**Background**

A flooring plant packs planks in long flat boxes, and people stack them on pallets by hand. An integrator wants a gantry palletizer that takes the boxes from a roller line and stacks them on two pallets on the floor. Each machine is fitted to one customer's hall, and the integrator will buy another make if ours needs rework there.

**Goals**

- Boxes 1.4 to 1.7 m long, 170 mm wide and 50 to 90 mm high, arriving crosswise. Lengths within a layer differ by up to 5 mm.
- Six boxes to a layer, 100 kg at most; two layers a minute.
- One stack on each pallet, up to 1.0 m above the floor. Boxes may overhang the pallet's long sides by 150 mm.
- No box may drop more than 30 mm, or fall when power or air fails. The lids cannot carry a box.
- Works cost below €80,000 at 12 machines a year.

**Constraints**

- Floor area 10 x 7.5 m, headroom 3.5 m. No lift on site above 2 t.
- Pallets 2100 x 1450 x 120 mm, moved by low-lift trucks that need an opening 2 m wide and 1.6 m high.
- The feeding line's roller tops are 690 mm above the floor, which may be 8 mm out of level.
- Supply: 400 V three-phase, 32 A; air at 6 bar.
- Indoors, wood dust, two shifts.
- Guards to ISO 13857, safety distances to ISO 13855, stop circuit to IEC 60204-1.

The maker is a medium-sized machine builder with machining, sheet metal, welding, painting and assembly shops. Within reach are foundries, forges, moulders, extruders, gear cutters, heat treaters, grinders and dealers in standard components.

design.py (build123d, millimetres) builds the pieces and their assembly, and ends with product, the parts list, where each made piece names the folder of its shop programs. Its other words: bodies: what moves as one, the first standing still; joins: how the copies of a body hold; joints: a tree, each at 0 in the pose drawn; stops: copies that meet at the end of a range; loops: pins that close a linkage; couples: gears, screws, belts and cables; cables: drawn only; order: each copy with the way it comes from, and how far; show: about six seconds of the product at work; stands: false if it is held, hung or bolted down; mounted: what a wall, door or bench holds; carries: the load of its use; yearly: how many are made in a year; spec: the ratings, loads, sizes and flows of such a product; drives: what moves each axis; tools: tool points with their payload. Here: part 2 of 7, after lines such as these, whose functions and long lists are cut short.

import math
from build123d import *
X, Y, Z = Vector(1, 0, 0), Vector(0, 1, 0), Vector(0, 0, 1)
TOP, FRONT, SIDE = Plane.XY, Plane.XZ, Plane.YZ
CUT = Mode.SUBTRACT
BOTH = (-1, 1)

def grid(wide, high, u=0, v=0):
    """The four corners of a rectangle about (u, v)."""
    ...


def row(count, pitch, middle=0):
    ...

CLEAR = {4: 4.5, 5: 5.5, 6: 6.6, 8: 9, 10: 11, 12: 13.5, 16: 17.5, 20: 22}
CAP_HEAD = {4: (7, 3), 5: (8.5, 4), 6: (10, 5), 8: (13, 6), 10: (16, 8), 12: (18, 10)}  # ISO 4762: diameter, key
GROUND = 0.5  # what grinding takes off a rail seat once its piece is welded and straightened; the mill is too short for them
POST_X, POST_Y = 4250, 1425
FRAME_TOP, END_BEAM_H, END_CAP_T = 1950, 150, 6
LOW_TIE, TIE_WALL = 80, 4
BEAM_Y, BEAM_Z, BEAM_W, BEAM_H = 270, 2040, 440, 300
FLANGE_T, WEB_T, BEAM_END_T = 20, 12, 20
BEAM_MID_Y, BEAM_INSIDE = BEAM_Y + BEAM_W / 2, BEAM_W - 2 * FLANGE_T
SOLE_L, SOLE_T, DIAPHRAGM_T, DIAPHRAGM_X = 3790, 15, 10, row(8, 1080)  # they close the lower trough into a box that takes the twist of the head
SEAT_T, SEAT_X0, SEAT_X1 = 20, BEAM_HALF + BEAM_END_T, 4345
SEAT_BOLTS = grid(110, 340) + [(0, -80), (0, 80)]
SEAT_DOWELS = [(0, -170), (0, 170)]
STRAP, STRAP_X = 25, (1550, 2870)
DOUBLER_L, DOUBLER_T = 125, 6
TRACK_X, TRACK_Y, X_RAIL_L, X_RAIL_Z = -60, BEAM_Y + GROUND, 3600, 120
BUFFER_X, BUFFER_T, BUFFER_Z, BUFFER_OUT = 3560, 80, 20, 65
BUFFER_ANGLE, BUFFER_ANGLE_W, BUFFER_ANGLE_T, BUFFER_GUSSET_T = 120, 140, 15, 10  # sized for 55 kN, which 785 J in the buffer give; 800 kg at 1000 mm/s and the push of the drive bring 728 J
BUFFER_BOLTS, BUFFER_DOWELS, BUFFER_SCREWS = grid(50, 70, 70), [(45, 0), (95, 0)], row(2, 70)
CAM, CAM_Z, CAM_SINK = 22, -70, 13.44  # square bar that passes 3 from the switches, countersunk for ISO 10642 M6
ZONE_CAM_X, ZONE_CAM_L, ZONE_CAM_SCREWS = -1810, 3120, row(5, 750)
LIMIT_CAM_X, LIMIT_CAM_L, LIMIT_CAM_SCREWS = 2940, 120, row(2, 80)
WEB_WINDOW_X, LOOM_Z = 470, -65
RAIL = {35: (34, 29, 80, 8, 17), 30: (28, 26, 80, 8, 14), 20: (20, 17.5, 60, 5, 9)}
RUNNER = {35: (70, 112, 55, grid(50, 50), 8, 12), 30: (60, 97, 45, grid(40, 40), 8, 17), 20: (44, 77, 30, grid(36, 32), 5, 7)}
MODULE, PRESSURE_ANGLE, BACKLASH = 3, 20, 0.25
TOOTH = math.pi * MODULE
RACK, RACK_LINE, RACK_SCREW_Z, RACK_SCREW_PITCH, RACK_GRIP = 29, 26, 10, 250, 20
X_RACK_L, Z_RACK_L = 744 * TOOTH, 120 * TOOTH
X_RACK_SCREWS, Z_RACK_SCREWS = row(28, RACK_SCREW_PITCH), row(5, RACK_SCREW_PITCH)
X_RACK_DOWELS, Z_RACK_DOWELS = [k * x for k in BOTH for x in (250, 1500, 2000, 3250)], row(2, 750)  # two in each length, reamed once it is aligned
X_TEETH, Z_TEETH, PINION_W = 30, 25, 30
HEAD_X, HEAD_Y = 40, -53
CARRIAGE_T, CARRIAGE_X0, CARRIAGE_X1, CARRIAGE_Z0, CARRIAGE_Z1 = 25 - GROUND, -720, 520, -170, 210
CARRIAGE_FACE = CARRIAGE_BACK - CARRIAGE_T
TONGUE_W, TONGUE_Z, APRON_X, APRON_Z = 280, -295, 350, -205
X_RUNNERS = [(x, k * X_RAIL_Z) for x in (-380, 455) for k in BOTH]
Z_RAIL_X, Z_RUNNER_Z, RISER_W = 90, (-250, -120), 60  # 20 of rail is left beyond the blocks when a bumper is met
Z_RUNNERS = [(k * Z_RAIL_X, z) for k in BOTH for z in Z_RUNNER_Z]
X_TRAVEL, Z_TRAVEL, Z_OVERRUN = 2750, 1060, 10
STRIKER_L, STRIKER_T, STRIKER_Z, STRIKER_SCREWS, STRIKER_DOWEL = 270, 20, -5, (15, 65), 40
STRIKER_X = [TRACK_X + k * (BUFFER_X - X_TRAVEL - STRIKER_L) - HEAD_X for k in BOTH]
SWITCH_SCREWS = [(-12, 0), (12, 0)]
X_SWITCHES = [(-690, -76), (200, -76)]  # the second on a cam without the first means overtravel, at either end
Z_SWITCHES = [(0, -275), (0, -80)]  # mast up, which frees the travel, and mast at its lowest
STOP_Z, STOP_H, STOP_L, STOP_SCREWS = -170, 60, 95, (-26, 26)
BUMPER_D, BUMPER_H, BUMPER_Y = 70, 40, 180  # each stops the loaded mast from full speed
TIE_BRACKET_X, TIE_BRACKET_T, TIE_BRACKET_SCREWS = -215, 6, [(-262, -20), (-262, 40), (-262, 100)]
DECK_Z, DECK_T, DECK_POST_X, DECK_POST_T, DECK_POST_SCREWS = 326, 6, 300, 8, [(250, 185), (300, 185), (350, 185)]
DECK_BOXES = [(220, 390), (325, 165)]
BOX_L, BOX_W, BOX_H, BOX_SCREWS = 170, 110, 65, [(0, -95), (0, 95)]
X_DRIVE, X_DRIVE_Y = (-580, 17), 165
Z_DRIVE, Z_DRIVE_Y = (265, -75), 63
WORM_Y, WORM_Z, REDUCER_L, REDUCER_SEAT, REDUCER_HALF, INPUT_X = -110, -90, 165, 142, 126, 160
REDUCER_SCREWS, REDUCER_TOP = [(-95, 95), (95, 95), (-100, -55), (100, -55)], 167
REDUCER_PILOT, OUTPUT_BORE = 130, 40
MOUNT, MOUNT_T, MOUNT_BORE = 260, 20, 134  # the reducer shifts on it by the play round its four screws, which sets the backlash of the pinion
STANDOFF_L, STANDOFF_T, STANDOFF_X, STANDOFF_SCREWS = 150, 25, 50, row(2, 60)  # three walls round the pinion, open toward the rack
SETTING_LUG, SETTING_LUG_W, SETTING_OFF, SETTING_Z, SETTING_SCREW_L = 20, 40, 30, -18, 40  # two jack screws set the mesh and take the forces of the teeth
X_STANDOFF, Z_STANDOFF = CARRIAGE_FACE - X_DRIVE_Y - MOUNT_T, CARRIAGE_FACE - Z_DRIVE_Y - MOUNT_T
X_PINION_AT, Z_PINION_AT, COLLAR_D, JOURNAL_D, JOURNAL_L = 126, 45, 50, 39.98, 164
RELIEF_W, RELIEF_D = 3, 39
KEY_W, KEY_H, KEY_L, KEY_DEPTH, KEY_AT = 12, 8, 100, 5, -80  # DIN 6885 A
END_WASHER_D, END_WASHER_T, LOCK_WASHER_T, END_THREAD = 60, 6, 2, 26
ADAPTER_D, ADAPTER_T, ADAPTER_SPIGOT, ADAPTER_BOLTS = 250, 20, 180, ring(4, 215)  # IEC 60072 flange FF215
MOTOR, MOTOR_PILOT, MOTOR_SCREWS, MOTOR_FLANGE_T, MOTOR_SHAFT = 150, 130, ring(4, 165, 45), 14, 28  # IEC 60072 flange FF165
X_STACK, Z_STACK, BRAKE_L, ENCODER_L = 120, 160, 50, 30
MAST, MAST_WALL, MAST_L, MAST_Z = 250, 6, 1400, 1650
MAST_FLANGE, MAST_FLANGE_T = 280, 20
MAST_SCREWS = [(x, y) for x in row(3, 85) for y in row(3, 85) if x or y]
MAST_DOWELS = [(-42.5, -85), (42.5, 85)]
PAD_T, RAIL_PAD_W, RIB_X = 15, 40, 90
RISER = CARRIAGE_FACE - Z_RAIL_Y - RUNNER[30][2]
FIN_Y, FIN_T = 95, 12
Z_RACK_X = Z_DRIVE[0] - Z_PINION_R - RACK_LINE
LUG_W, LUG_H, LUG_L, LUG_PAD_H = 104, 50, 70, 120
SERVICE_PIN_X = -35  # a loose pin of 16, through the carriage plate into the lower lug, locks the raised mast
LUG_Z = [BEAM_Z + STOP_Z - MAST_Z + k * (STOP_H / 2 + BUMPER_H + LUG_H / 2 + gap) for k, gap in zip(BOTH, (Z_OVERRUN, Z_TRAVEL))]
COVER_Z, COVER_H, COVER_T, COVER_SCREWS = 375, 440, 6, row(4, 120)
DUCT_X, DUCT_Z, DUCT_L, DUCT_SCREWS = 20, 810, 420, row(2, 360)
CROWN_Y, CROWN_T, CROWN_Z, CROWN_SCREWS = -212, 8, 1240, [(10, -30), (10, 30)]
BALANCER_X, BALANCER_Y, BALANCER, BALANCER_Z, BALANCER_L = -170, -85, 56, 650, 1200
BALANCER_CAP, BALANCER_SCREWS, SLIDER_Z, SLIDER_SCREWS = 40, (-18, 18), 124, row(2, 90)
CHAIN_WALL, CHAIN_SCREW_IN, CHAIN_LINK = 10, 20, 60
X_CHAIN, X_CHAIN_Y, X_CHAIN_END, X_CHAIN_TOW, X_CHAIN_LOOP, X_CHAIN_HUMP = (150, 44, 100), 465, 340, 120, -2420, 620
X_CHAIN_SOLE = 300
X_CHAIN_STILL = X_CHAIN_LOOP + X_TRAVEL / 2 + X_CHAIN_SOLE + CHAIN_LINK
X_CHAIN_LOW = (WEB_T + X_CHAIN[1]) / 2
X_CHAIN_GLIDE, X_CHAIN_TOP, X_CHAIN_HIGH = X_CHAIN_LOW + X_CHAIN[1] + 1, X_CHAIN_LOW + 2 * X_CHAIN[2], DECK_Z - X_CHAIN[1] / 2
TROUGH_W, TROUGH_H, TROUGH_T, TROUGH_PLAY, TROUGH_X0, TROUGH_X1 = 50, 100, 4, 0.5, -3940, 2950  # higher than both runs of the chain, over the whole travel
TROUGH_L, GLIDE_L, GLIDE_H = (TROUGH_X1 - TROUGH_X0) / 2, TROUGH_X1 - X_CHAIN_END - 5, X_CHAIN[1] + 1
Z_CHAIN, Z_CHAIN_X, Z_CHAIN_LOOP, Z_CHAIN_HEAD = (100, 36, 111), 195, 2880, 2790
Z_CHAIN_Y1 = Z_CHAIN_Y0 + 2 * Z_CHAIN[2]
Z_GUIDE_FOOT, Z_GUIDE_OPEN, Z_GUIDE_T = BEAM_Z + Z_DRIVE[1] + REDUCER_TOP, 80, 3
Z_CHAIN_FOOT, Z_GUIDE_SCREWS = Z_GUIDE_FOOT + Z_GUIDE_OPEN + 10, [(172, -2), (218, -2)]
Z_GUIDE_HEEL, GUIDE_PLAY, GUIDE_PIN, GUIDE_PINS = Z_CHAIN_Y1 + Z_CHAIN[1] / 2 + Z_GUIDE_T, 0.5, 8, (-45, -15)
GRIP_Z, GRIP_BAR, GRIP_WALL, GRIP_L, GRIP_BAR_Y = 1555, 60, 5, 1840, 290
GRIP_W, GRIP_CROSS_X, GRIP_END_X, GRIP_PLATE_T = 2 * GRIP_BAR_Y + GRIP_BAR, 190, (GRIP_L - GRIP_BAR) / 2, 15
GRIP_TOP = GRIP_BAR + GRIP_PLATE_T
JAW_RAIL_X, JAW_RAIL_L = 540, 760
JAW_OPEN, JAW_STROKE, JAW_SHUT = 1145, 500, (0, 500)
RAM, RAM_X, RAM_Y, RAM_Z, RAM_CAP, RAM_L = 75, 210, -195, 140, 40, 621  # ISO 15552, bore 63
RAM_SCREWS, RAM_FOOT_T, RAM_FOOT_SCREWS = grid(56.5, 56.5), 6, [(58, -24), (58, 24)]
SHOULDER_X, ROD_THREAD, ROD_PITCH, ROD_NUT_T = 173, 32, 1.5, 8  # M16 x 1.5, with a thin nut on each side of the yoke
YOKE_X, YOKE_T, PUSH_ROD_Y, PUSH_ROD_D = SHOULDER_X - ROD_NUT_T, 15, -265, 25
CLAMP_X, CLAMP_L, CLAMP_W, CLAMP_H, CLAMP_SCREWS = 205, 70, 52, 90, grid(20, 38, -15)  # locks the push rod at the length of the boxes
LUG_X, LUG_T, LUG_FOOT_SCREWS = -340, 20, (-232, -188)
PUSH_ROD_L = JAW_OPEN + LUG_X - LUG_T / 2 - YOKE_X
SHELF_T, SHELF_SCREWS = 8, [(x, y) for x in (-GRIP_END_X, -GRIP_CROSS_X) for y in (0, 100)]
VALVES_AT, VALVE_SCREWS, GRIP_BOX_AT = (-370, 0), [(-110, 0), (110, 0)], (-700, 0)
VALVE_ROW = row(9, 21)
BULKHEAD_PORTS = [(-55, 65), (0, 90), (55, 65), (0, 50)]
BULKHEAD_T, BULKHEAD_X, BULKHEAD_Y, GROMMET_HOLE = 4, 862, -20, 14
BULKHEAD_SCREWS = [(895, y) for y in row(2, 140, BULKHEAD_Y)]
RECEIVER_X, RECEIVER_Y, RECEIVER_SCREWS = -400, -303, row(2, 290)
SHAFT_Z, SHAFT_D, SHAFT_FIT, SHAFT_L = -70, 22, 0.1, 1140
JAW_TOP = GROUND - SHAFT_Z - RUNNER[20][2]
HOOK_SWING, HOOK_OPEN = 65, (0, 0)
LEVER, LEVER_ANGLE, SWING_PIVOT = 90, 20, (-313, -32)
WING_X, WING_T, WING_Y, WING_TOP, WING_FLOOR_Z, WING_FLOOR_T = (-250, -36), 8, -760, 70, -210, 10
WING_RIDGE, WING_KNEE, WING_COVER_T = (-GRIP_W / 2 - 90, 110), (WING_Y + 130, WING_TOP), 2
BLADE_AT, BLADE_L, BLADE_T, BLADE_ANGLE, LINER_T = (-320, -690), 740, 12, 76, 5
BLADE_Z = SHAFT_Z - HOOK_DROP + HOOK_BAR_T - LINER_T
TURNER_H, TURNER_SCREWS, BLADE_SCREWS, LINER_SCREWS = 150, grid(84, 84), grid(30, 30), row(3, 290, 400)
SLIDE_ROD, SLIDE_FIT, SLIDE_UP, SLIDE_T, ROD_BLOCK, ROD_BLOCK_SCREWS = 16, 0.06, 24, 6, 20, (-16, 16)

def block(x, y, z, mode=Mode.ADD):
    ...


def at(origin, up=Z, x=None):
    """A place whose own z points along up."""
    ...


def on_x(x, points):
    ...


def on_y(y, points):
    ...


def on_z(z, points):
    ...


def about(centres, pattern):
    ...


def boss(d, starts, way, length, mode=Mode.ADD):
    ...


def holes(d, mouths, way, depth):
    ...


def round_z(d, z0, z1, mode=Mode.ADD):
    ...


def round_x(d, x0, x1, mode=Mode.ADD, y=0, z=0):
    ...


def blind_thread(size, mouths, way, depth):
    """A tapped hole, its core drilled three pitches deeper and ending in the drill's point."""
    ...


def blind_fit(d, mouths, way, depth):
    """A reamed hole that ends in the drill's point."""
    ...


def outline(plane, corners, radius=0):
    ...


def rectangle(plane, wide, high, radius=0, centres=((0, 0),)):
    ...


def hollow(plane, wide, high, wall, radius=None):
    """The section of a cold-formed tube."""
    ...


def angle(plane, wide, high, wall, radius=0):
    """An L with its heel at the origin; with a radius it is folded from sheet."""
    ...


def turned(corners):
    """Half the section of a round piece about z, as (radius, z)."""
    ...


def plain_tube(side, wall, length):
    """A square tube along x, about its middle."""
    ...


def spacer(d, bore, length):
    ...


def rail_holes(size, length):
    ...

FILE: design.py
def make_beam_sole():
    with BuildPart() as p:
        block(SOLE_L, BEAM_INSIDE, (0, SOLE_T))
    return p.part


def make_beam_diaphragm():
    """Hangs under the web; its corners are sniped for the long welds, and the main loom runs through its window."""
    with BuildPart() as p:
        block(DIAPHRAGM_T, BEAM_INSIDE, (SOLE_T - BEAM_H / 2, -WEB_T / 2))
        chamfer(p.edges().filter_by(Axis.X), 15)
        extrude(rectangle(SIDE, 140, 70, 25, [(X_CHAIN_Y - BEAM_MID_Y, LOOM_Z)]), DIAPHRAGM_T, both=True, mode=CUT)
    return p.part


def make_beam_end_plate():
    with BuildPart() as p:
        block(BEAM_END_T, BEAM_W, BEAM_H)
    return p.part


def make_beam_doubler():
    with BuildPart() as p:
        block(DOUBLER_L, BEAM_H - 20, (0, DOUBLER_T))
    return p.part


def make_beam_seat():
    with BuildPart() as p:
        block((SEAT_X0 - POST_X, SEAT_X1 - POST_X), BEAM_W, (0, SEAT_T))
        fillet(p.edges().filter_by(Axis.Z).group_by(Axis.X)[-1], 10)
        holes(CLEAR[20], on_z(0, SEAT_BOLTS), Z, SEAT_T)
        holes(12, on_z(0, SEAT_DOWELS), Z, SEAT_T)
    return p.part


def make_seat_gusset():
    high = BEAM_Z + BEAM_H / 2 - FRAME_TOP - 2 * SEAT_T
    with BuildPart() as p:
        extrude(outline(FRONT, [(15, 0), (330, 0), (330, 20), (30, high), (0, high), (0, 15)]), SEAT_T / 2, both=True)
    return p.part


def make_chain_strap():
    """Round, because the upper run of the cable chain slides over it on its way up to the carriage."""
    with BuildPart() as p:
        boss(STRAP, [(0, -BEAM_INSIDE / 2, 0)], Y, BEAM_INSIDE)
    return p.part


def rail_section(size, play=0):
    wide, high = RAIL[size][:2]
    half = [(wide / 2, -play), (wide / 2, 0.3 * high), (0.36 * wide, 0.42 * high), (0.36 * wide, 0.56 * high), (wide / 2, 0.68 * high), (wide / 2, high + play)]
    return outline(SIDE, [(y + play, z) for y, z in half] + [(-y - play, z) for y, z in reversed(half)])


def profile_rail(size, length):
    _, high, _, screw, grip = RAIL[size]
    with BuildPart() as p:
        extrude(rail_section(size), length / 2, both=True)
        holes(CLEAR[screw], [(x, 0, 0) for x in rail_holes(size, length)], Z, grip)
        holes(CAP_HEAD[screw][0] + 1, [(x, 0, grip) for x in rail_holes(size, length)], Z, high)
    return p.part


def runner_block(size):
    wide, length, high, pattern, screw, deep = RUNNER[size]
    with BuildPart() as p:
        block(0.72 * length, wide, (0.14 * high, high))
        block(length, wide - 2, (0.14 * high, high - 1))  # end caps with wipers
        extrude(rail_section(size, 0.04), length, both=True, mode=CUT)
        holes(screw, on_z(high, pattern), -Z, deep)
    return p.part


def make_travel_rail():
    return profile_rail(35, X_RAIL_L)


def make_travel_block():
    return runner_block(35)


def rack(length, screws, dowels):
    """Its back lies on z = 0, its side on y = 0; both ends are cut in the middle of a gap."""
    slope, root, tip = math.tan(math.radians(PRESSURE_ANGLE)), RACK_LINE - 1.25 * MODULE, RACK_LINE + MODULE
    flank = [(k * (TOOTH / 4 + (RACK_LINE - z) * slope), z) for k, z in ((-1, root), (-1, tip), (1, tip), (1, root))]
    teeth = about([(x, 0) for x in row(round(length / TOOTH), TOOTH)], flank)
    with BuildPart() as p:
        extrude(outline(FRONT, [(length / 2, root), (length / 2, 0), (-length / 2, 0), (-length / 2, root)] + teeth), RACK)
        holes(CLEAR[8], [(x, 0, RACK_SCREW_Z) for x in screws], -Y, RACK_GRIP)
        holes(14, [(x, -RACK_GRIP, RACK_SCREW_Z) for x in screws], -Y, RACK)
        holes(8, [(x, 0, RACK_SCREW_Z) for x in dowels], -Y, RACK)
    return p.part


def make_travel_rack():
    """Four lengths that butt, drawn as one."""
    return rack(X_RACK_L, X_RACK_SCREWS, X_RACK_DOWELS)


def cam_bar(length, screws):
    with BuildPart() as p:
        block(length, CAM, (0, CAM))
        with Locations(*[(x, 0, CAM) for x in screws]):
            CounterSinkHole(CLEAR[6] / 2, CAM_SINK / 2, counter_sink_angle=90)
    return p.part


def make_zone_cam():
    return cam_bar(ZONE_CAM_L, ZONE_CAM_SCREWS)


def make_limit_cam():
    return cam_bar(LIMIT_CAM_L, LIMIT_CAM_SCREWS)


def make_buffer_bracket():
    with BuildPart() as p:
        extrude(angle(SIDE, BUFFER_ANGLE, BUFFER_ANGLE, BUFFER_ANGLE_T), BUFFER_ANGLE_W / 2, both=True)
        holes(CLEAR[12], [(z, x, 0) for x, z in BUFFER_BOLTS], Z, BUFFER_ANGLE_T)
        holes(12, [(z, x, 0) for x, z in BUFFER_DOWELS], Z, BUFFER_ANGLE_T)
        holes(CLEAR[10], [(x, 0, BUFFER_OUT + 10) for x in BUFFER_SCREWS], Y, BUFFER_ANGLE_T)
    return p.part


def make_buffer_gusset():
    leg = BUFFER_ANGLE - BUFFER_ANGLE_T - 5
    with BuildPart() as p:
        extrude(outline(SIDE, [(15, 0), (leg, 0), (leg, 60), (60, leg), (0, leg), (0, 15)]), BUFFER_GUSSET_T / 2, both=True)
    return p.part


def make_buffer():
    with BuildPart() as p:
        extrude(rectangle(TOP, 120, 90, 8), BUFFER_T)
        fillet(p.edges().group_by(Axis.Z)[-1], 5)
        holes(10, [(x, 10, 0) for x in BUFFER_SCREWS], Z, 16)
    return p.part


def chain_screws(chain):
    return row(2, chain[0] - CHAIN_WALL)


def cable_chain(path, chain):
    """Two side bands along a path in the front plane, with a pair of crossbars for each link."""
    wide, high, _ = chain
    with BuildPart() as p:
        with BuildSketch(FRONT):
            trace(path.edges(), high)
        extrude(amount=wide / 2, both=True)
        block(20000, wide - 2 * CHAIN_WALL, 20000, CUT)
        links = max(1, round(path.length / (2 * high)))
        steps = [(k + 0.5) / links for k in range(links)]
        frames = [Location(Plane(((path @ s).X, 0, (path @ s).Y), x_dir=((path % s).X, 0, (path % s).Y), z_dir=Y)) for s in steps]
        with Locations(*[frame * Pos(0, k * (high / 2 - 2.5)) for frame in frames for k in BOTH]):
            Box(0.6 * high, 3, wide - 2 * CHAIN_WALL)
    return p.part


def straight_chain(chain, length, hole):
    """Lies along -x from its screwed end, about z = 0."""
    with BuildPart() as p:
        add(cable_chain(Wire([Edge.make_line((0, 0), (-length, 0))]), chain))
        holes(hole, [(-CHAIN_SCREW_IN, y, chain[1] / 2) for y in chain_screws(chain)], -Z, chain[1])
    return p.part


def make_travel_chain_foot():
    return straight_chain(X_CHAIN, X_CHAIN_END - X_CHAIN_STILL, CLEAR[6])


def make_travel_chain_bend():
    radius, glide = X_CHAIN[2], X_CHAIN_GLIDE - X_CHAIN_LOW
    with BuildLine() as line:
        Line((X_CHAIN_SOLE, 0), (0, 0))
        ThreePointArc((0, 0), (-radius, radius), (0, 2 * radius))
        FilletPolyline((0, 2 * radius), (160, 2 * radius), (X_CHAIN_HUMP - 100, glide), (X_CHAIN_HUMP, glide), radius=300)
    return cable_chain(Wire(line.edges()), X_CHAIN)


def make_travel_chain_tow():
    return straight_chain(X_CHAIN, 2 * CHAIN_LINK, 6)


def make_trough_angle():
    with BuildPart() as p:
        extrude(angle(SIDE, TROUGH_W, TROUGH_H, TROUGH_T), TROUGH_L / 2, both=True)
    return p.part


def make_glide_bar():
    """Carries a side band of the upper run beyond the chain's fixed end."""
    with BuildPart() as p:
        block(GLIDE_L, CHAIN_WALL, (0, GLIDE_H))
    return p.part


# ---------------------------------------------------------------- carriage and drives


def drive_frame(place, y, motor):
    return at((place[0], y, place[1]), Y, motor)


X_DRIVE_FRAME, Z_DRIVE_FRAME = drive_frame(X_DRIVE, X_DRIVE_Y, Z), drive_frame(Z_DRIVE, Z_DRIVE_Y, X)
WALL_OFF = (STANDOFF_L + STANDOFF_T) / 2
STANDOFFS = [Pos(STANDOFF_X, k * WALL_OFF, MOUNT_T) for k in BOTH] + [Pos(STANDOFF_X + WALL_OFF - STANDOFF_T, 0, MOUNT_T) * Rot(0, 0, 90)]
SETTING_LUGS = [Pos(0, SETTING_OFF), Pos(SETTING_OFF, 0) * Rot(0, 0, 90)]


def under_standoffs(along):
    """Points on the carriage plate, at these places along each wall of both drives."""
    return [(p.X, p.Z) for frame in (X_DRIVE_FRAME, Z_DRIVE_FRAME) for wall in STANDOFFS for s in along for p in [(frame * wall * Pos(s, 0)).position]]


def under_strikers(along):
    return [(x + k * s, STRIKER_Z) for k, x in zip(BOTH, STRIKER_X) for s in along]


def make_carriage_plate():
    """Ground on both faces."""
    corners = [(CARRIAGE_X0, CARRIAGE_Z0), (-TONGUE_W / 2 - 60, CARRIAGE_Z0), (-TONGUE_W / 2, TONGUE_Z), (TONGUE_W / 2, TONGUE_Z), (TONGUE_W / 2 + 45, APRON_Z),
               (APRON_X, APRON_Z), (APRON_X + 50, CARRIAGE_Z0), (CARRIAGE_X1, CARRIAGE_Z0), (CARRIAGE_X1, CARRIAGE_Z1), (CARRIAGE_X0, CARRIAGE_Z1)]
    with BuildPart() as p:
        extrude(outline(FRONT, corners, 15), -CARRIAGE_T)
        holes(104, on_y(0, [X_DRIVE]), Y, CARRIAGE_T)
        extrude(rectangle(FRONT, 320, 120, 30, [(0, 100)]), -CARRIAGE_T, mode=CUT)
        holes(CLEAR[8], on_y(0, about(X_RUNNERS, RUNNER[35][3]) + about(Z_RUNNERS, RUNNER[30][3])), Y, CARRIAGE_T)
        holes(12, on_y(0, under_strikers(STRIKER_SCREWS)), Y, CARRIAGE_T)
        holes(16, on_y(0, under_strikers([STRIKER_DOWEL])), Y, CARRIAGE_T)
        holes(CLEAR[12], on_y(0, under_standoffs(STANDOFF_SCREWS) + [(x, STOP_Z) for x in STOP_SCREWS]), Y, CARRIAGE_T)
        holes(10, on_y(0, under_standoffs([0]) + TIE_BRACKET_SCREWS), Y, CARRIAGE_T)
        holes(8, on_y(0, DECK_POST_SCREWS), Y, CARRIAGE_T)
        holes(CLEAR[16], on_y(0, [(SERVICE_PIN_X, MAST_Z + LUG_Z[0] - BEAM_Z)]), Y, CARRIAGE_T)
        holes(4, on_y(0, about(X_SWITCHES + Z_SWITCHES, SWITCH_SCREWS)), Y, CARRIAGE_T)
    return p.part


def make_block_riser():
    """Square bar between the carriage plate and the two lift blocks of one rail; both are ground to height together."""
    apart = Z_RUNNER_Z[1] - Z_RUNNER_Z[0]
    with BuildPart() as p:
        block(RISER_W, RISER, apart + 90)
        holes(CLEAR[8], on_y(-RISER / 2, about([(0, z) for z in row(2, apart)], RUNNER[30][3])), Y, RISER)
    return p.part


def make_striker():
    with BuildPart() as p:
        block((0, STRIKER_L), 50, (0, STRIKER_T))
        holes(CLEAR[12], [(x, 0, 0) for x in STRIKER_SCREWS], Z, STRIKER_T)
        holes(16, [(STRIKER_DOWEL, 0, 0)], Z, STRIKER_T)
    return p.part


def make_stop_block():
    with BuildPart() as p:
        block(80, (-STOP_L, 0), STOP_H)
        blind_thread(12, [(x, 0, 0) for x in STOP_SCREWS], -Y, 24)
        for k in BOTH:
            blind_thread(10, [(0, BUMPER_Y - CARRIAGE_FACE, k * STOP_H / 2)], -k * Z, 16)
    return p.part


def make_bumper():
    with BuildPart() as p:
        round_z(BUMPER_D, 0, BUMPER_H)
        fillet(p.edges().group_by(Axis.Z)[-1], 4)
        round_z(10, -14, 0)
    return p.part


def sensor():
    """A block sensor that looks along +z, with two sunk screws."""
    with BuildPart() as p:
        extrude(rectangle(TOP, 40, 26, 3), 30)
        holes(CLEAR[4], on_z(0, SWITCH_SCREWS), Z, 30)
        holes(8, on_z(20, SWITCH_SCREWS), Z, 10)
    return p.part


def make_limit_switch():
    return sensor()


def make_balancer_bracket():
    """Its heel lies on the carriage plate; the long leg reaches forward to the balancer's slider."""
    reach, slider = CARRIAGE_FACE - BALANCER_Y, MAST_Z + SLIDER_Z - BEAM_Z
    with BuildPart() as p:
        extrude(angle(TOP, -75, -reach - 35, TIE_BRACKET_T, 8), 400, both=True)
        shape = [(0, -50), (0, 130), (-60, 130), (-reach - 35, -60), (-reach - 35, slider - 65), (-reach + 50, slider - 65), (-60, -50)]
        extrude(outline(SIDE, shape), 100, both=True, mode=Mode.INTERSECT)
        holes(CLEAR[10], [(x - TIE_BRACKET_X, 0, z) for x, z in TIE_BRACKET_SCREWS], -Y, TIE_BRACKET_T)
        holes(CLEAR[8], [(0, -reach, slider + z) for z in SLIDER_SCREWS], -X, TIE_BRACKET_T)
    return p.part


def make_deck():
    tow = [(X_CHAIN_TOW - CHAIN_SCREW_IN - HEAD_X, X_CHAIN_Y - HEAD_Y + y) for y in chain_screws(X_CHAIN)]
    with BuildPart() as p:
        extrude(outline(TOP, [(250, 55), (400, 55), (400, 540), (130, 540), (100, 610), (-30, 610), (-30, 225), (250, 225)], 12), DECK_T)
        extrude(rectangle(TOP, 60, 50, 12, [(115, 275)]), DECK_T, mode=CUT)  # cable way
        holes(5, on_z(0, about(DECK_BOXES, BOX_SCREWS)), Z, DECK_T)
        holes(CLEAR[6], on_z(0, tow), Z, DECK_T)
    return p.part


def make_deck_post():
    screws = [(x - DECK_POST_X, z) for x, z in DECK_POST_SCREWS]
    with BuildPart() as p:
        block(160, (-DECK_POST_T, 0), (160, DECK_Z))
        holes(CLEAR[8], on_y(0, screws), -Y, DECK_POST_T)
    return p.part


def make_junction_box():
    with BuildPart() as p:
        extrude(rectangle(TOP, BOX_W, BOX_L, 8), BOX_H)
        extrude(rectangle(TOP.offset(3), BOX_W - 6, BOX_L - 6, 5), BOX_H - 6, mode=CUT)
        extrude(rectangle(TOP.offset(BOX_H), 50, 70, 5), -1, mode=CUT)
        block(30, BOX_L + 40, (0, 3))
        holes(CLEAR[5], on_z(0, BOX_SCREWS), Z, 3)
    return p.part


def make_reducer_mount():
    with BuildPart() as p:
        extrude(rectangle(TOP, MOUNT, MOUNT, 20), MOUNT_T)
        round_z(MOUNT_BORE, 0, MOUNT_T, CUT)
        holes(12, on_z(0, REDUCER_SCREWS), Z, MOUNT_T)
    return p.part


def make_setting_lug():
    """Stands on the edge of the reducer mount."""
    with BuildPart() as p:
        block((MOUNT / 2, MOUNT / 2 + SETTING_LUG), SETTING_LUG_W, (2 * SETTING_Z, MOUNT_T))
        holes(10, [(MOUNT / 2, 0, SETTING_Z)], X, SETTING_LUG)
    return p.part


def standoff_wall(high):
    """Welded to the reducer mount; its foot is then ground, tapped and dowelled."""
    with BuildPart() as p:
        block(STANDOFF_L, STANDOFF_T, (0, high))
        blind_thread(12, [(x, 0, high) for x in STANDOFF_SCREWS], -Z, 24)
        blind_fit(10, [(0, 0, high)], -Z, 20)
    return p.part


def make_travel_standoff():
    return standoff_wall(X_STANDOFF)


def make_lift_standoff():
    return standoff_wall(Z_STANDOFF)


INPUT_FRAME = at((INPUT_X, WORM_Y, WORM_Z), X)
MOTOR_FRAME = INPUT_FRAME * Pos(0, 0, ADAPTER_T)
GUIDE_MOUTHS = [(x - Z_DRIVE[0], -REDUCER_TOP, y - Z_DRIVE_Y) for x, y in Z_GUIDE_SCREWS]


def reducer_housing():
    with BuildPart() as p:
        block(2 * REDUCER_HALF, (-REDUCER_TOP, REDUCER_HALF), (-150, 0))
        fillet(p.edges().filter_by(Axis.Z).group_by(Axis.Y)[-1], 28)
        fillet(p.edges().filter_by(Axis.Z).group_by(Axis.Y)[0], 15)
        round_z(200, -158, -150)  # bearing cover with its ribs and the seal's boss
        round_z(170, -158, -152, CUT)
        with Locations(*[Pos(0, 0, -155) * Rot(0, 0, turn) for turn in (0, 45, 90, 135)]):
            Box(180, 12, 6)
        round_z(110, -REDUCER_L + 1, -150)
        round_z(REDUCER_PILOT - 0.04, 0, 5)
        round_x(120, REDUCER_HALF, INPUT_X - 15, y=WORM_Y, z=WORM_Z)
        round_x(ADAPTER_D, INPUT_X - 15, INPUT_X, y=WORM_Y, z=WORM_Z)
        round_x(ADAPTER_SPIGOT, INPUT_X - 5, INPUT_X, CUT, WORM_Y, WORM_Z)
        round_z(60.1, -REDUCER_L, 5, CUT)
        round_z(176, WORM_Z - 20.1, WORM_Z + 20.1, CUT)
        round_x(54, -45.1, 45.1, CUT, WORM_Y, WORM_Z)
        round_x(45.1, -101, INPUT_X, CUT, WORM_Y, WORM_Z)
        holes(CLEAR[12], on_z(0, REDUCER_SCREWS), -Z, REDUCER_SEAT)
        holes(22, on_z(-REDUCER_SEAT, REDUCER_SCREWS), -Z, 20)
        holes(12, [(INPUT_FRAME * Pos(*point)).position for point in ADAPTER_BOLTS], -X, 15)
        holes(8, GUIDE_MOUTHS, Y, 14)
    return p.part


def worm_wheel():
    with BuildPart() as p:
        round_z(60, -REDUCER_L, 0)
        round_z(169, WORM_Z - 20, WORM_Z + 20)  # teeth
        round_z(OUTPUT_BORE, -REDUCER_L, 0, CUT)
        block((0, OUTPUT_BORE / 2 + 3.3), KEY_W, (-REDUCER_L, 0), CUT)
    return p.part


def worm():
    with BuildPart() as p:
        round_z(45, -INPUT_X - 100, -6)
        round_z(50, -INPUT_X - 45, -INPUT_X + 45)  # thread
        round_z(MOTOR_SHAFT, -42, 0, CUT)
        block((0, MOTOR_SHAFT / 2 + 3.3), 8, (-42, 0), CUT)
    return p.part


def servo_stator(stack):
    with BuildPart() as p:
        extrude(rectangle(TOP, MOTOR, MOTOR, 10), stack)
        extrude(rectangle(TOP.offset(MOTOR_FLANGE_T), 56, 56, 8, grid(MOTOR, MOTOR)), stack, mode=CUT)
        for turn in (0, 90):  # cooling grooves
            extrude(Rot(0, 0, turn) * rectangle(TOP.offset(30), 8, 8, 0, [(k * MOTOR / 2, y) for k in BOTH for y in row(3, 26)]), stack - 50, mode=CUT)
        round_z(MOTOR_PILOT - 0.04, -4, 0)
        boss(30, [(0, MOTOR / 2 - 5, stack - 20)], Y, 35)  # M23 power and brake socket
        round_z(MOTOR_SHAFT + 0.1, -4, stack, CUT)
        round_z(82, 19.9, stack - 14.9, CUT)
        holes(CLEAR[10], on_z(0, MOTOR_SCREWS), Z, MOTOR_FLANGE_T)
    return p.part


def servo_rotor(stack):
    with BuildPart() as p:
        round_z(MOTOR_SHAFT, -60, stack + BRAKE_L + 12)
        round_z(80, 20, stack - 15)
        round_z(86, stack + 20, stack + 28)  # brake disc
        block((0, MOTOR_SHAFT / 2 + 3), 8, (-58, -28))  # key
    return p.part


def motor_brake():
    with BuildPart() as p:
        extrude(rectangle(TOP, MOTOR, MOTOR, 10), BRAKE_L)
        extrude(rectangle(TOP, 56, 56, 8, grid(MOTOR, MOTOR)), BRAKE_L, mode=CUT)
        round_z(MOTOR_SHAFT + 2, 0, BRAKE_L, CUT)
        round_z(88, 19.7, 28.3, CUT)
    return p.part


def motor_encoder():
    with BuildPart() as p:
        round_z(96, 0, ENCODER_L)
        fillet(p.edges().group_by(Axis.Z)[-1], 6)
        boss(20, [(0, 40, 13)], Y, 35)  # M17 signal socket
        round_z(MOTOR_SHAFT + 2, 0, 14, CUT)
    return p.part


def make_travel_reducer():
    return reducer_housing()


def make_travel_worm_wheel():
    return worm_wheel()


def make_travel_worm():
    return worm()


def make_travel_motor():
    return servo_stator(X_STACK)


def make_travel_rotor():
    return servo_rotor(X_STACK)


def make_travel_brake():
    return motor_brake()


def make_travel_encoder():
    return motor_encoder()


def make_lift_reducer():
    return reducer_housing()


def make_lift_worm_wheel():
    return worm_wheel()


def make_lift_worm():
    return worm()


def make_lift_motor():
    return servo_stator(Z_STACK)


def make_lift_rotor():
    return servo_rotor(Z_STACK)


def make_lift_brake():
    return motor_brake()


def make_lift_encoder():
    return motor_encoder()


def make_motor_adapter():
    with BuildPart() as p:
        rim, spigot, bore = ADAPTER_D / 2, ADAPTER_SPIGOT / 2 - 0.02, MOTOR_PILOT / 2
        revolve(turned([(bore, -4), (spigot - 1, -4), (spigot, -3), (spigot, 0), (rim, 0), (rim, ADAPTER_T - 1), (rim - 1, ADAPTER_T), (bore + 1, ADAPTER_T), (bore, ADAPTER_T - 1)]), Axis.Z)
        holes(CLEAR[12], on_z(0, ADAPTER_BOLTS), Z, ADAPTER_T)
        holes(10, on_z(-4, MOTOR_SCREWS), Z, ADAPTER_T + 4)
    return p.part


def gear_section(teeth):
    """Involute teeth, one of them on +x."""
    pitch, pressure = MODULE * teeth / 2, math.radians(PRESSURE_ANGLE)
    base, root, tip = pitch * math.cos(pressure), pitch - 1.25 * MODULE, pitch + MODULE
    involute = lambda r: math.tan(a := math.acos(min(base / r, 1))) - a
    half = lambda r: (TOOTH / 2 - BACKLASH) / (2 * pitch) + involute(pitch) - involute(r)
    point = lambda r, a: (r * math.cos(a), r * math.sin(a))
    radii = [base + (tip - base) * (k / 5) ** 1.5 for k in range(6)]
    with BuildSketch() as sketch:
        with BuildLine():
            for turn in (2 * math.pi * k / teeth for k in range(teeth)):
                for k in BOTH:
                    Line(point(root, turn + k * half(base)), point(base, turn + k * half(base)))
                    Spline(*[point(r, turn + k * half(r)) for r in radii])
                ThreePointArc(point(tip, turn - half(tip)), point(tip, turn), point(tip, turn + half(tip)))
                step = 2 * math.pi / teeth
                ThreePointArc(point(root, turn + half(base)), point(root, turn + step / 2), point(root, turn + step - half(base)))
        make_face()
    return sketch.sketch


def keyway_section():
    with BuildSketch(SIDE.offset(OUTPUT_BORE / 2 - KEY_DEPTH)) as sketch:
        with Locations((0, KEY_AT)):
            SlotOverall(KEY_L, KEY_W, rotation=90)
    return sketch.sketch


def pinion_shaft(teeth, pinion_at):
    """The pinion is cut on its shaft, whose collar stops on the reducer's hollow output."""
    journal, collar = JOURNAL_D / 2, COLLAR_D / 2
    with BuildPart() as p:
        revolve(turned([(0, -JOURNAL_L), (journal - 1, -JOURNAL_L), (journal, 1 - JOURNAL_L), (journal, -RELIEF_W), (RELIEF_D / 2, -RELIEF_W), (RELIEF_D / 2, 0),
                        (collar, 0), (collar, pinion_at), (0, pinion_at)]), Axis.Z)
        extrude(Pos(0, 0, pinion_at) * gear_section(teeth), PINION_W)
        extrude(keyway_section(), KEY_H, mode=CUT)
        blind_thread(12, [(0, 0, -JOURNAL_L)], Z, END_THREAD)
    return p.part


def make_travel_pinion():
    return pinion_shaft(X_TEETH, X_PINION_AT)


def make_lift_pinion():
    return pinion_shaft(Z_TEETH, Z_PINION_AT)


def make_pinion_key():
    with BuildPart() as p:
        extrude(keyway_section(), KEY_H)
    return p.part


def make_end_washer():
    return spacer(END_WASHER_D, CLEAR[12], END_WASHER_T)


def make_lock_washer():
    with BuildPart() as p:
        round_z(19.5, 0, LOCK_WASHER_T)
        round_z(13, 0, LOCK_WASHER_T, CUT)
    return p.part


def make_chain_guide():
    """Stands on the lift reducer. Its back holds the fixed end of the lift chain, and the pins of the bend run in the slots of its sides."""
    t, inside, top = Z_GUIDE_T, Z_CHAIN[0] / 2 + GUIDE_PLAY, Z_CHAIN_LOOP - Z_GUIDE_FOOT + Z_OVERRUN + 5
    low, high = Z_CHAIN_LOOP - Z_GUIDE_FOOT - Z_TRAVEL / 2 + GUIDE_PINS[0] - 10, top - 15  # the slots leave room for a squeezed bumper
    with BuildPart() as p:
        extrude(angle(SIDE, -60, top, t, t), inside - 2 * t, both=True)
        for k in BOTH:
            extrude(Pos(k * (inside + t), 0, Z_GUIDE_OPEN) * angle(TOP, -k * inside, -46, t, t), top - Z_GUIDE_OPEN)
        with BuildSketch(SIDE):
            with Locations((Z_CHAIN_Y1 - Z_GUIDE_HEEL - 4, (low + high) / 2)):
                SlotCenterToCenter(high - low, GUIDE_PIN + GUIDE_PLAY, rotation=90)
        extrude(amount=inside + t, both=True, mode=CUT)
        holes(CLEAR[8], [(x - Z_CHAIN_X, y - Z_GUIDE_HEEL, 0) for x, y in Z_GUIDE_SCREWS], Z, t)
        holes(CLEAR[6], [(x, 0, Z_CHAIN_FOOT + CHAIN_SCREW_IN - Z_GUIDE_FOOT) for x in Z_FOOT_SCREWS], -Y, t)
    return p.part


Z_FOOT_SCREWS = row(2, 50)


def make_lift_chain_foot():
    """A mounting link, screwed through its back at z = -18."""
    wide, high, _ = Z_CHAIN
    with BuildPart() as p:
        block((-CHAIN_LINK, 0), wide, high)
        block((-CHAIN_LINK, 0), wide - 2 * CHAIN_WALL, (4 - high / 2, high / 2), CUT)
        chamfer(p.edges().filter_by(Axis.X).group_by(Axis.Z)[0], 3)
        holes(CLEAR[6], [(-CHAIN_SCREW_IN, y, -high / 2) for y in Z_FOOT_SCREWS], Z, 4)
    return p.part


def make_lift_chain_bend():
    """About the middle of its arc, with the leg that stands in the guide at +x."""
    wide, high, radius = Z_CHAIN
    with BuildLine() as line:
        Line((radius, -CHAIN_LINK), (radius, 0))
        ThreePointArc((radius, 0), (0, radius), (-radius, 0))
    with BuildPart() as p:
        add(cable_chain(Wire(line.edges()), Z_CHAIN))
        block((radius + high / 2 - 3, radius + high), wide, (-CHAIN_LINK, radius), CUT)
        for k in BOTH:
            boss(GUIDE_PIN, [(radius - 4, k * wide / 2, z) for z in GUIDE_PINS], k * Y, Z_GUIDE_T + 2)
    return p.part


def make_lift_chain_head():
    return straight_chain(Z_CHAIN, CHAIN_LINK, 6)


# ---------------------------------------------------------------- mast

BALANCER_ENDS = row(2, BALANCER_L + BALANCER_CAP, BALANCER_Z)


def make_mast():
    with BuildPart() as p:
        extrude(hollow(TOP, MAST, MAST, MAST_WALL), MAST_L)
        holes(6, [(x, -MAST / 2, CROWN_Z + z) for x, z in CROWN_SCREWS], Y, MAST_WALL)
        holes(5, [(DUCT_X, -MAST / 2, DUCT_Z + z) for z in DUCT_SCREWS], Y, MAST_WALL)
        holes(6, [(-MAST / 2, BALANCER_Y + y, z) for y in BALANCER_SCREWS for z in BALANCER_ENDS], X, MAST_WALL)
    return p.part


def make_mast_flange():
    with BuildPart() as p:
        extrude(rectangle(TOP, MAST_FLANGE, MAST_FLANGE, 20), -MAST_FLANGE_T)
        holes(12, on_z(0, MAST_SCREWS + MAST_DOWELS), -Z, MAST_FLANGE_T)
        round_z(100, -MAST_FLANGE_T, 0, CUT)
    return p.part


def make_rail_pad():
    with BuildPart() as p:
        block(MAST_L, RAIL_PAD_W, (0, PAD_T - GROUND))  # both are ground in one pass on the welded mast
        holes(8, [(x, 0, 0) for x in rail_holes(30, MAST_L)], Z, PAD_T)
    return p.part


def make_mast_rib():
    with BuildPart() as p:
        block(MAST_L, 30, (0, PAD_T))
        holes(6, [(COVER_Z - MAST_L / 2 + z, 0, 0) for z in COVER_SCREWS], Z, PAD_T)
    return p.part


def make_rack_fin():
    screw_x = Z_RACK_X + RACK_SCREW_Z - MAST / 2
    with BuildPart() as p:
        block((0, screw_x + 11.5), (0, FIN_T), 1100)
        holes(8, [(screw_x, 0, z) for z in Z_RACK_SCREWS + Z_RACK_DOWELS], Y, FIN_T)
    return p.part


def make_lift_rail():
    return profile_rail(30, MAST_L)


def make_lift_block():
    return runner_block(30)


def make_lift_rack():
    return rack(Z_RACK_L, Z_RACK_SCREWS, Z_RACK_DOWELS)


def make_lug_pad():
    """Spreads the blow of a stop lug to both rail pads."""
    with BuildPart() as p:
        block(2 * Z_RAIL_X - RAIL_PAD_W, LUG_PAD_H, (0, PAD_T))
    return p.part


def make_stop_lug():
    with BuildPart() as p:
        block(LUG_W, LUG_H, (0, LUG_L))
        holes(CLEAR[16], [(SERVICE_PIN_X, 0, LUG_L)], -Z, 40)
    return p.part


def make_mast_cover():
    with BuildPart() as p:
        extrude(rectangle(TOP, MAST, COVER_H, 15), COVER_T)
        holes(CLEAR[6], [(k * RIB_X, z, 0) for k in BOTH for z in COVER_SCREWS], Z, COVER_T)
    return p.part


def wiring_duct(length, wide, high, screws):
    """An open channel along x; its clip-on lid is drawn between the screws."""
    with BuildPart() as p:
        block(length, wide, (0, high))
        block(length, wide - 4, (2, high - 2), CUT)
        holes(CLEAR[5], [(x, 0, 0) for x in screws], Z, 2)
        holes(14, [(x, 0, 2) for x in screws], Z, high)
    return p.part


def make_mast_duct():
    return wiring_duct(DUCT_L, 46, 25, DUCT_SCREWS)


def make_crown_plate():
    chain = [(Z_CHAIN_X + x, Z_CHAIN_HEAD + CHAIN_SCREW_IN - MAST_Z - CROWN_Z) for x in chain_screws(Z_CHAIN)]
    with BuildPart() as p:
        extrude(outline(FRONT, [(-100, 50), (-150, 90), (-215, 90), (-215, 62), (-160, 62), (-120, 25), (-120, -30), (-40, -30), (48, -120), (260, -120), (260, 50)], 10), CROWN_T)
        holes(CLEAR[6], on_y(0, CROWN_SCREWS + chain), -Y, CROWN_T)
    return p.part


def make_crown_block():
    with BuildPart() as p:
        block(30, (0, -CROWN_Y - MAST / 2), (-55, 95))
        holes(CLEAR[8], [(0, 0, z) for _, z in CROWN_SCREWS], Y, -CROWN_Y - MAST / 2)
    return p.part


def make_balancer_barrel():
    """A rodless cylinder, slotted toward -x."""
    with BuildPart() as p:
        extrude(rectangle(TOP, BALANCER, BALANCER, 8), BALANCER_L / 2, both=True)
        round_z(50, -BALANCER_L / 2, BALANCER_L / 2, CUT)
        block((-BALANCER, 0), 8.2, BALANCER_L - 20, CUT)
    return p.part


def make_balancer_cap():
    foot = -BALANCER_X - MAST / 2
    with BuildPart() as p:
        block((-BALANCER / 2, foot), 60, BALANCER_CAP)
        holes(CLEAR[6], [(foot, y, 0) for y in BALANCER_SCREWS], -X, foot + 30)
    return p.part


def make_balancer_slider():
    face = TIE_BRACKET_X - BALANCER_X
    with BuildPart() as p:
        round_z(49.9, -45, 45)  # 20 from the cap when a bumper is met
        block((face, 0), 8, 70)
        block((face, -BALANCER / 2 - 0.5), 50, 120)
        holes(8, [(face, 0, z) for z in SLIDER_SCREWS], X, 13)
    return p.part


# ---------------------------------------------------------------- gripper frame

RAM_FEET = [(RAM_X, -1), (RAM_X + RAM_L, 1)]  # where each foot stands on the cylinder, and the way that its sole points
RAM_FOOT_HOLES = [(x + k * u, RAM_Y + v) for x, k in RAM_FEET for u, v in RAM_FOOT_SCREWS]


def make_gripper_beam():
    rails = [k * JAW_RAIL_X + x for k in BOTH for x in rail_holes(20, JAW_RAIL_L)]
    with BuildPart() as p:
        extrude(hollow(SIDE, GRIP_BAR, GRIP_BAR, GRIP_WALL), GRIP_L / 2, both=True)
        block(GRIP_L, GRIP_BAR, (-GRIP_BAR / 2, GROUND - GRIP_BAR / 2), CUT)  # seat of the rails, ground on the welded frame
        holes(5, [(x, 0, -GRIP_BAR / 2) for x in rails], Z, GRIP_WALL)
        holes(5, [(RECEIVER_X + x, RECEIVER_Y + GRIP_BAR_Y, GRIP_BAR / 2) for x in RECEIVER_SCREWS], -Z, GRIP_WALL)
    return p.part


def make_gripper_cross_bar():
    return plain_tube(GRIP_BAR, TIE_WALL, GRIP_W - 2 * GRIP_BAR)

def make_gripper_centre_plate():
    feet = [(k * x, k * y) for k in BOTH for x, y in RAM_FOOT_HOLES[:2]]
    clamps = [(k * x, k * y) for k in BOTH for x, y in about([(CLAMP_X, PUSH_ROD_Y)], CLAMP_SCREWS)]
    with BuildPart() as p:
        extrude(rectangle(TOP, 2 * GRIP_CROSS_X + GRIP_BAR - 20, GRIP_W - 30, 15), GRIP_PLATE_T)
        holes(CLEAR[12], on_z(0, MAST_SCREWS), Z, GRIP_PLATE_T)
        holes(12, on_z(0, MAST_DOWELS), Z, GRIP_PLATE_T)
        holes(8, on_z(0, feet), Z, GRIP_PLATE_T)
        holes(6, on_z(0, SHELF_SCREWS[2:] + clamps), Z, GRIP_PLATE_T)
        round_z(100, 0, GRIP_PLATE_T, CUT)
    return p.part


def gripper_end_plate(screws):
    with BuildPart() as p:
        extrude(rectangle(TOP, 44, 500, 5), GRIP_PLATE_T)
        holes(8, [(x - GRIP_END_X, y, 0) for x, y in RAM_FOOT_HOLES[2:]], Z, GRIP_PLATE_T)
        holes(6, [(x - GRIP_END_X, y, 0) for x, y in screws], Z, GRIP_PLATE_T)
    return p.part


def make_right_end_plate():
    return gripper_end_plate(BULKHEAD_SCREWS)


def make_left_end_plate():
    return gripper_end_plate([(-x, -y) for x, y in SHELF_SCREWS[:2]])


def make_outrigger_side():
    root, floor = -GRIP_W / 2, WING_FLOOR_Z + WING_FLOOR_T
    corners = [(root, 5), (root, 95), WING_RIDGE, WING_KNEE, (WING_Y, WING_TOP), (WING_Y, floor), (WING_Y + 120, floor), (WING_Y + 215, 5)]
    with BuildPart() as p:
        extrude(outline(SIDE, corners), WING_T / 2, both=True)
        holes(90, [(-WING_T / 2, WING_Y + 100, -25)], X, WING_T)
    return p.part


def make_outrigger_cap():
    with BuildPart() as p:
        extrude(rectangle(TOP, WING_X[1] - WING_X[0] + 30, 110, 10), WING_T)
        extrude(rectangle(TOP, 110, 40, 19), WING_T, mode=CUT)
    return p.part


def make_outrigger_cover():
    with BuildPart() as p:
        block(WING_X[1] - WING_X[0], math.dist(WING_RIDGE, WING_KNEE) - 20, (0, WING_COVER_T))
    return p.part


def make_outrigger_floor():
    with BuildPart() as p:
        far = WING_X[1] - BLADE_AT[0] + 20
        extrude(rectangle(TOP, far + 65, 160, 15, [((far - 65) / 2, -5)]), WING_FLOOR_T)
        round_z(70, 0, WING_FLOOR_T, CUT)
        holes(CLEAR[8], on_z(0, TURNER_SCREWS), Z, WING_FLOOR_T)
        extrude(rectangle(TOP, 140, 90, 20, [(177, -5)]), WING_FLOOR_T, mode=CUT)
    return p.part


def make_blade_actuator():
    with BuildPart() as p:
        extrude(rectangle(TOP, 110, 110, 12), TURNER_H)
        chamfer(p.edges().group_by(Axis.Z)[-1], 4)
        round_z(64.1, 0, 60, CUT)
        round_z(72, 19.9, 40.1, CUT)
        holes(8, on_z(0, TURNER_SCREWS), Z, 16)
    return p.part


TURNER_DROP = WING_FLOOR_Z + WING_FLOOR_T - BLADE_Z


def make_blade_spindle():
    with BuildPart() as p:
        round_z(64, -TURNER_DROP, 58)
        round_z(70, 20, 40)
        holes(8, on_z(-TURNER_DROP, BLADE_SCREWS), Z, 16)
    return p.part


def make_blade():
    with BuildPart() as p:
        with BuildSketch():
            Circle(42)
            Polygon((0, -32), (BLADE_L, -24), (BLADE_L, 24), (0, 32), align=None)
        extrude(amount=-BLADE_T)
        fillet(p.edges().filter_by(Axis.Z).group_by(Axis.X)[-1], 20)
        with Locations(*[at(mouth, -Z) for mouth in on_z(-BLADE_T, BLADE_SCREWS)]):
            CounterSinkHole(CLEAR[8] / 2, 1.12 * 8, counter_sink_angle=90)
        holes(5, [(x, 0, 0) for x in LINER_SCREWS], -Z, BLADE_T)
    return p.part


def make_blade_liner():
    with BuildPart() as p:
        extrude(rectangle(TOP, 640, 36, 12, [(LINER_SCREWS[1], 0)]), LINER_T)
        with Locations(*[(x, 0, LINER_T) for x in LINER_SCREWS]):
            CounterSinkHole(CLEAR[5] / 2, 5.6, counter_sink_angle=90)
    return p.part


def make_jaw_rail():
    return profile_rail(20, JAW_RAIL_L)


def make_jaw_block():
    return runner_block(20)


def make_jaw_cylinder():
    with BuildPart() as p:
        extrude(rectangle(SIDE.offset(RAM_CAP), RAM - 3, RAM - 3, 16), RAM_L - 2 * RAM_CAP)
        round_x(63, RAM_CAP, RAM_L - RAM_CAP, CUT)
    return p.part


def make_jaw_cylinder_cap():
    """Its outer face lies on x = 0."""
    with BuildPart() as p:
        extrude(rectangle(SIDE, RAM, RAM, 9), RAM_CAP)
        round_x(20.1, 0, RAM_CAP, CUT)
        holes(8, on_x(0, RAM_SCREWS), X, 17)
    return p.part


def make_jaw_piston_rod():
    """Its shoulder is at x = 0; drawn in, the piston lies on the rear cap."""
    end = RAM_X + RAM_L - RAM_CAP - SHOULDER_X
    with BuildPart() as p:
        round_x(16, -ROD_THREAD, 0)
        round_x(20, 0, end)
        round_x(62.9, end - (RAM_L - 2 * RAM_CAP - JAW_STROKE), end)
    return p.part


def make_cylinder_foot():
    up = RAM_Z - GRIP_TOP
    with BuildPart() as p:
        extrude(angle(FRONT, 75, up + 40, RAM_FOOT_T, 8), 39, both=True)
        holes(46, [(0, 0, up)], X, RAM_FOOT_T)
        holes(CLEAR[8], on_x(0, about([(0, up)], RAM_SCREWS)), X, RAM_FOOT_T)
        holes(CLEAR[8], on_z(0, RAM_FOOT_SCREWS), Z, RAM_FOOT_T)
    return p.part


def make_rod_yoke():
    apart = PUSH_ROD_Y - RAM_Y
    with BuildPart() as p:
        with BuildSketch(SIDE):
            with Locations((apart / 2, 0)):
                SlotCenterToCenter(-apart, 46)
        extrude(amount=-YOKE_T)
        holes(CLEAR[16], [(0, 0, 0)], -X, YOKE_T)
        holes(CLEAR[12], [(0, apart, 0)], -X, YOKE_T)
    return p.part


def tapped_bar(d, length, size):
    with BuildPart() as p:
        round_x(d, -length / 2, length / 2)
        for k in BOTH:
            blind_thread(size, [(k * length / 2, 0, 0)], -k * X, 2.5 * size)
    return p.part


def make_push_rod():
    return tapped_bar(PUSH_ROD_D - SLIDE_FIT, PUSH_ROD_L, 12)


def make_rod_clamp():
    """A spring shuts its jaws on the rod, and air opens them."""
    with BuildPart() as p:
        extrude(rectangle(TOP, CLAMP_L, CLAMP_W, 4), CLAMP_H)
        round_x(PUSH_ROD_D + 0.2, -CLAMP_L / 2, CLAMP_L / 2, CUT, z=RAM_Z - GRIP_TOP)
        holes(CLEAR[6], on_z(0, CLAMP_SCREWS), Z, CLAMP_H)
    return p.part


def make_jaw_lug():
    rod = RAM_Z - SHAFT_Z - JAW_TOP
    corners = [(-252, 0), (-168, 0), (-168, 40), (-242, rod - 42), (-242, rod + 22), (-288, rod + 22), (-288, rod - 65), (-252, rod - 75)]
    with BuildPart() as p:
        extrude(outline(SIDE, corners, 4), LUG_T / 2, both=True)
        holes(CLEAR[12], [(-LUG_T / 2, PUSH_ROD_Y, rod)], X, LUG_T)
        blind_thread(10, [(0, y, 0) for y in LUG_FOOT_SCREWS], Z, 22)
    return p.part


def make_valve_shelf():
    with BuildPart() as p:
        extrude(outline(TOP, [(-915, -25), (-800, -25), (-780, -125), (-240, -125), (-220, -25), (-165, -25), (-165, 125), (-915, 125)], 10), SHELF_T)
        extrude(rectangle(TOP, 110, 170, 25, [(-565, 0)]), SHELF_T, mode=CUT)
        holes(CLEAR[6], on_z(0, SHELF_SCREWS), Z, SHELF_T)
        holes(5, on_z(0, about([VALVES_AT], VALVE_SCREWS) + about([GRIP_BOX_AT], BOX_SCREWS)), Z, SHELF_T)
    return p.part


def make_valve_terminal():
    with BuildPart() as p:
        block(240, 60, (0, 3))
        block(200, 120, (0, 28))
        with Locations(*[(x, 0, 48) for x in VALVE_ROW]):
            Box(18, 110, 40)
        holes(CLEAR[5], on_z(0, VALVE_SCREWS), Z, 3)
    return p.part


def make_hose_bulkhead():
    with BuildPart() as p:
        extrude(angle(FRONT, 48, 130, BULKHEAD_T, 4), 105, both=True)
        extrude(rectangle(SIDE, 210, 260, 100), 100, both=True, mode=Mode.INTERSECT)
        holes(GROMMET_HOLE, on_x(0, BULKHEAD_PORTS), X, BULKHEAD_T)
        holes(CLEAR[6], [(x - BULKHEAD_X, y - BULKHEAD_Y, 0) for x, y in BULKHEAD_SCREWS], Z, BULKHEAD_T)
    return p.part


def make_grommet():
    r = GROMMET_HOLE / 2
    with BuildPart() as p:
        revolve(turned([(4, 2), (r + 3, 2), (r + 3, 0), (r, 0), (r, -BULKHEAD_T), (r + 0.8, -BULKHEAD_T), (r - 1, -BULKHEAD_T - 3), (4, -BULKHEAD_T - 3)]), Axis.Z)
    return p.part


def make_air_receiver():
    with BuildPart() as p:
        round_x(56, -130, 130, y=-18, z=62)
        fillet(p.edges().filter_by(GeomType.CIRCLE), 16)
        block(320, 24, (0, 3))
        with Locations(*[(x, -6, 21) for x in row(2, 180)]):
            Box(20, 12, 42)
        round_x(52, -112, 112, CUT, -18, 62)
        holes(CLEAR[5], [(x, 0, 0) for x in RECEIVER_SCREWS], Z, 3)
    return p.part


# ---------------------------------------------------------------- jaws and hooks


def lever_pin(opened):
    """Where the cylinder's pin lies when the hook has swung out by that angle."""
    turn = math.radians(LEVER_ANGLE - opened)
    return Vector(-LEVER * math.sin(turn), 0, -LEVER * math.cos(turn))


PIVOT = Vector(SWING_PIVOT[0], 0, SWING_PIVOT[1])
SWING_SHUT, SWING_OPEN = ((lever_pin(a) - PIVOT).length for a in (0, HOOK_SWING))
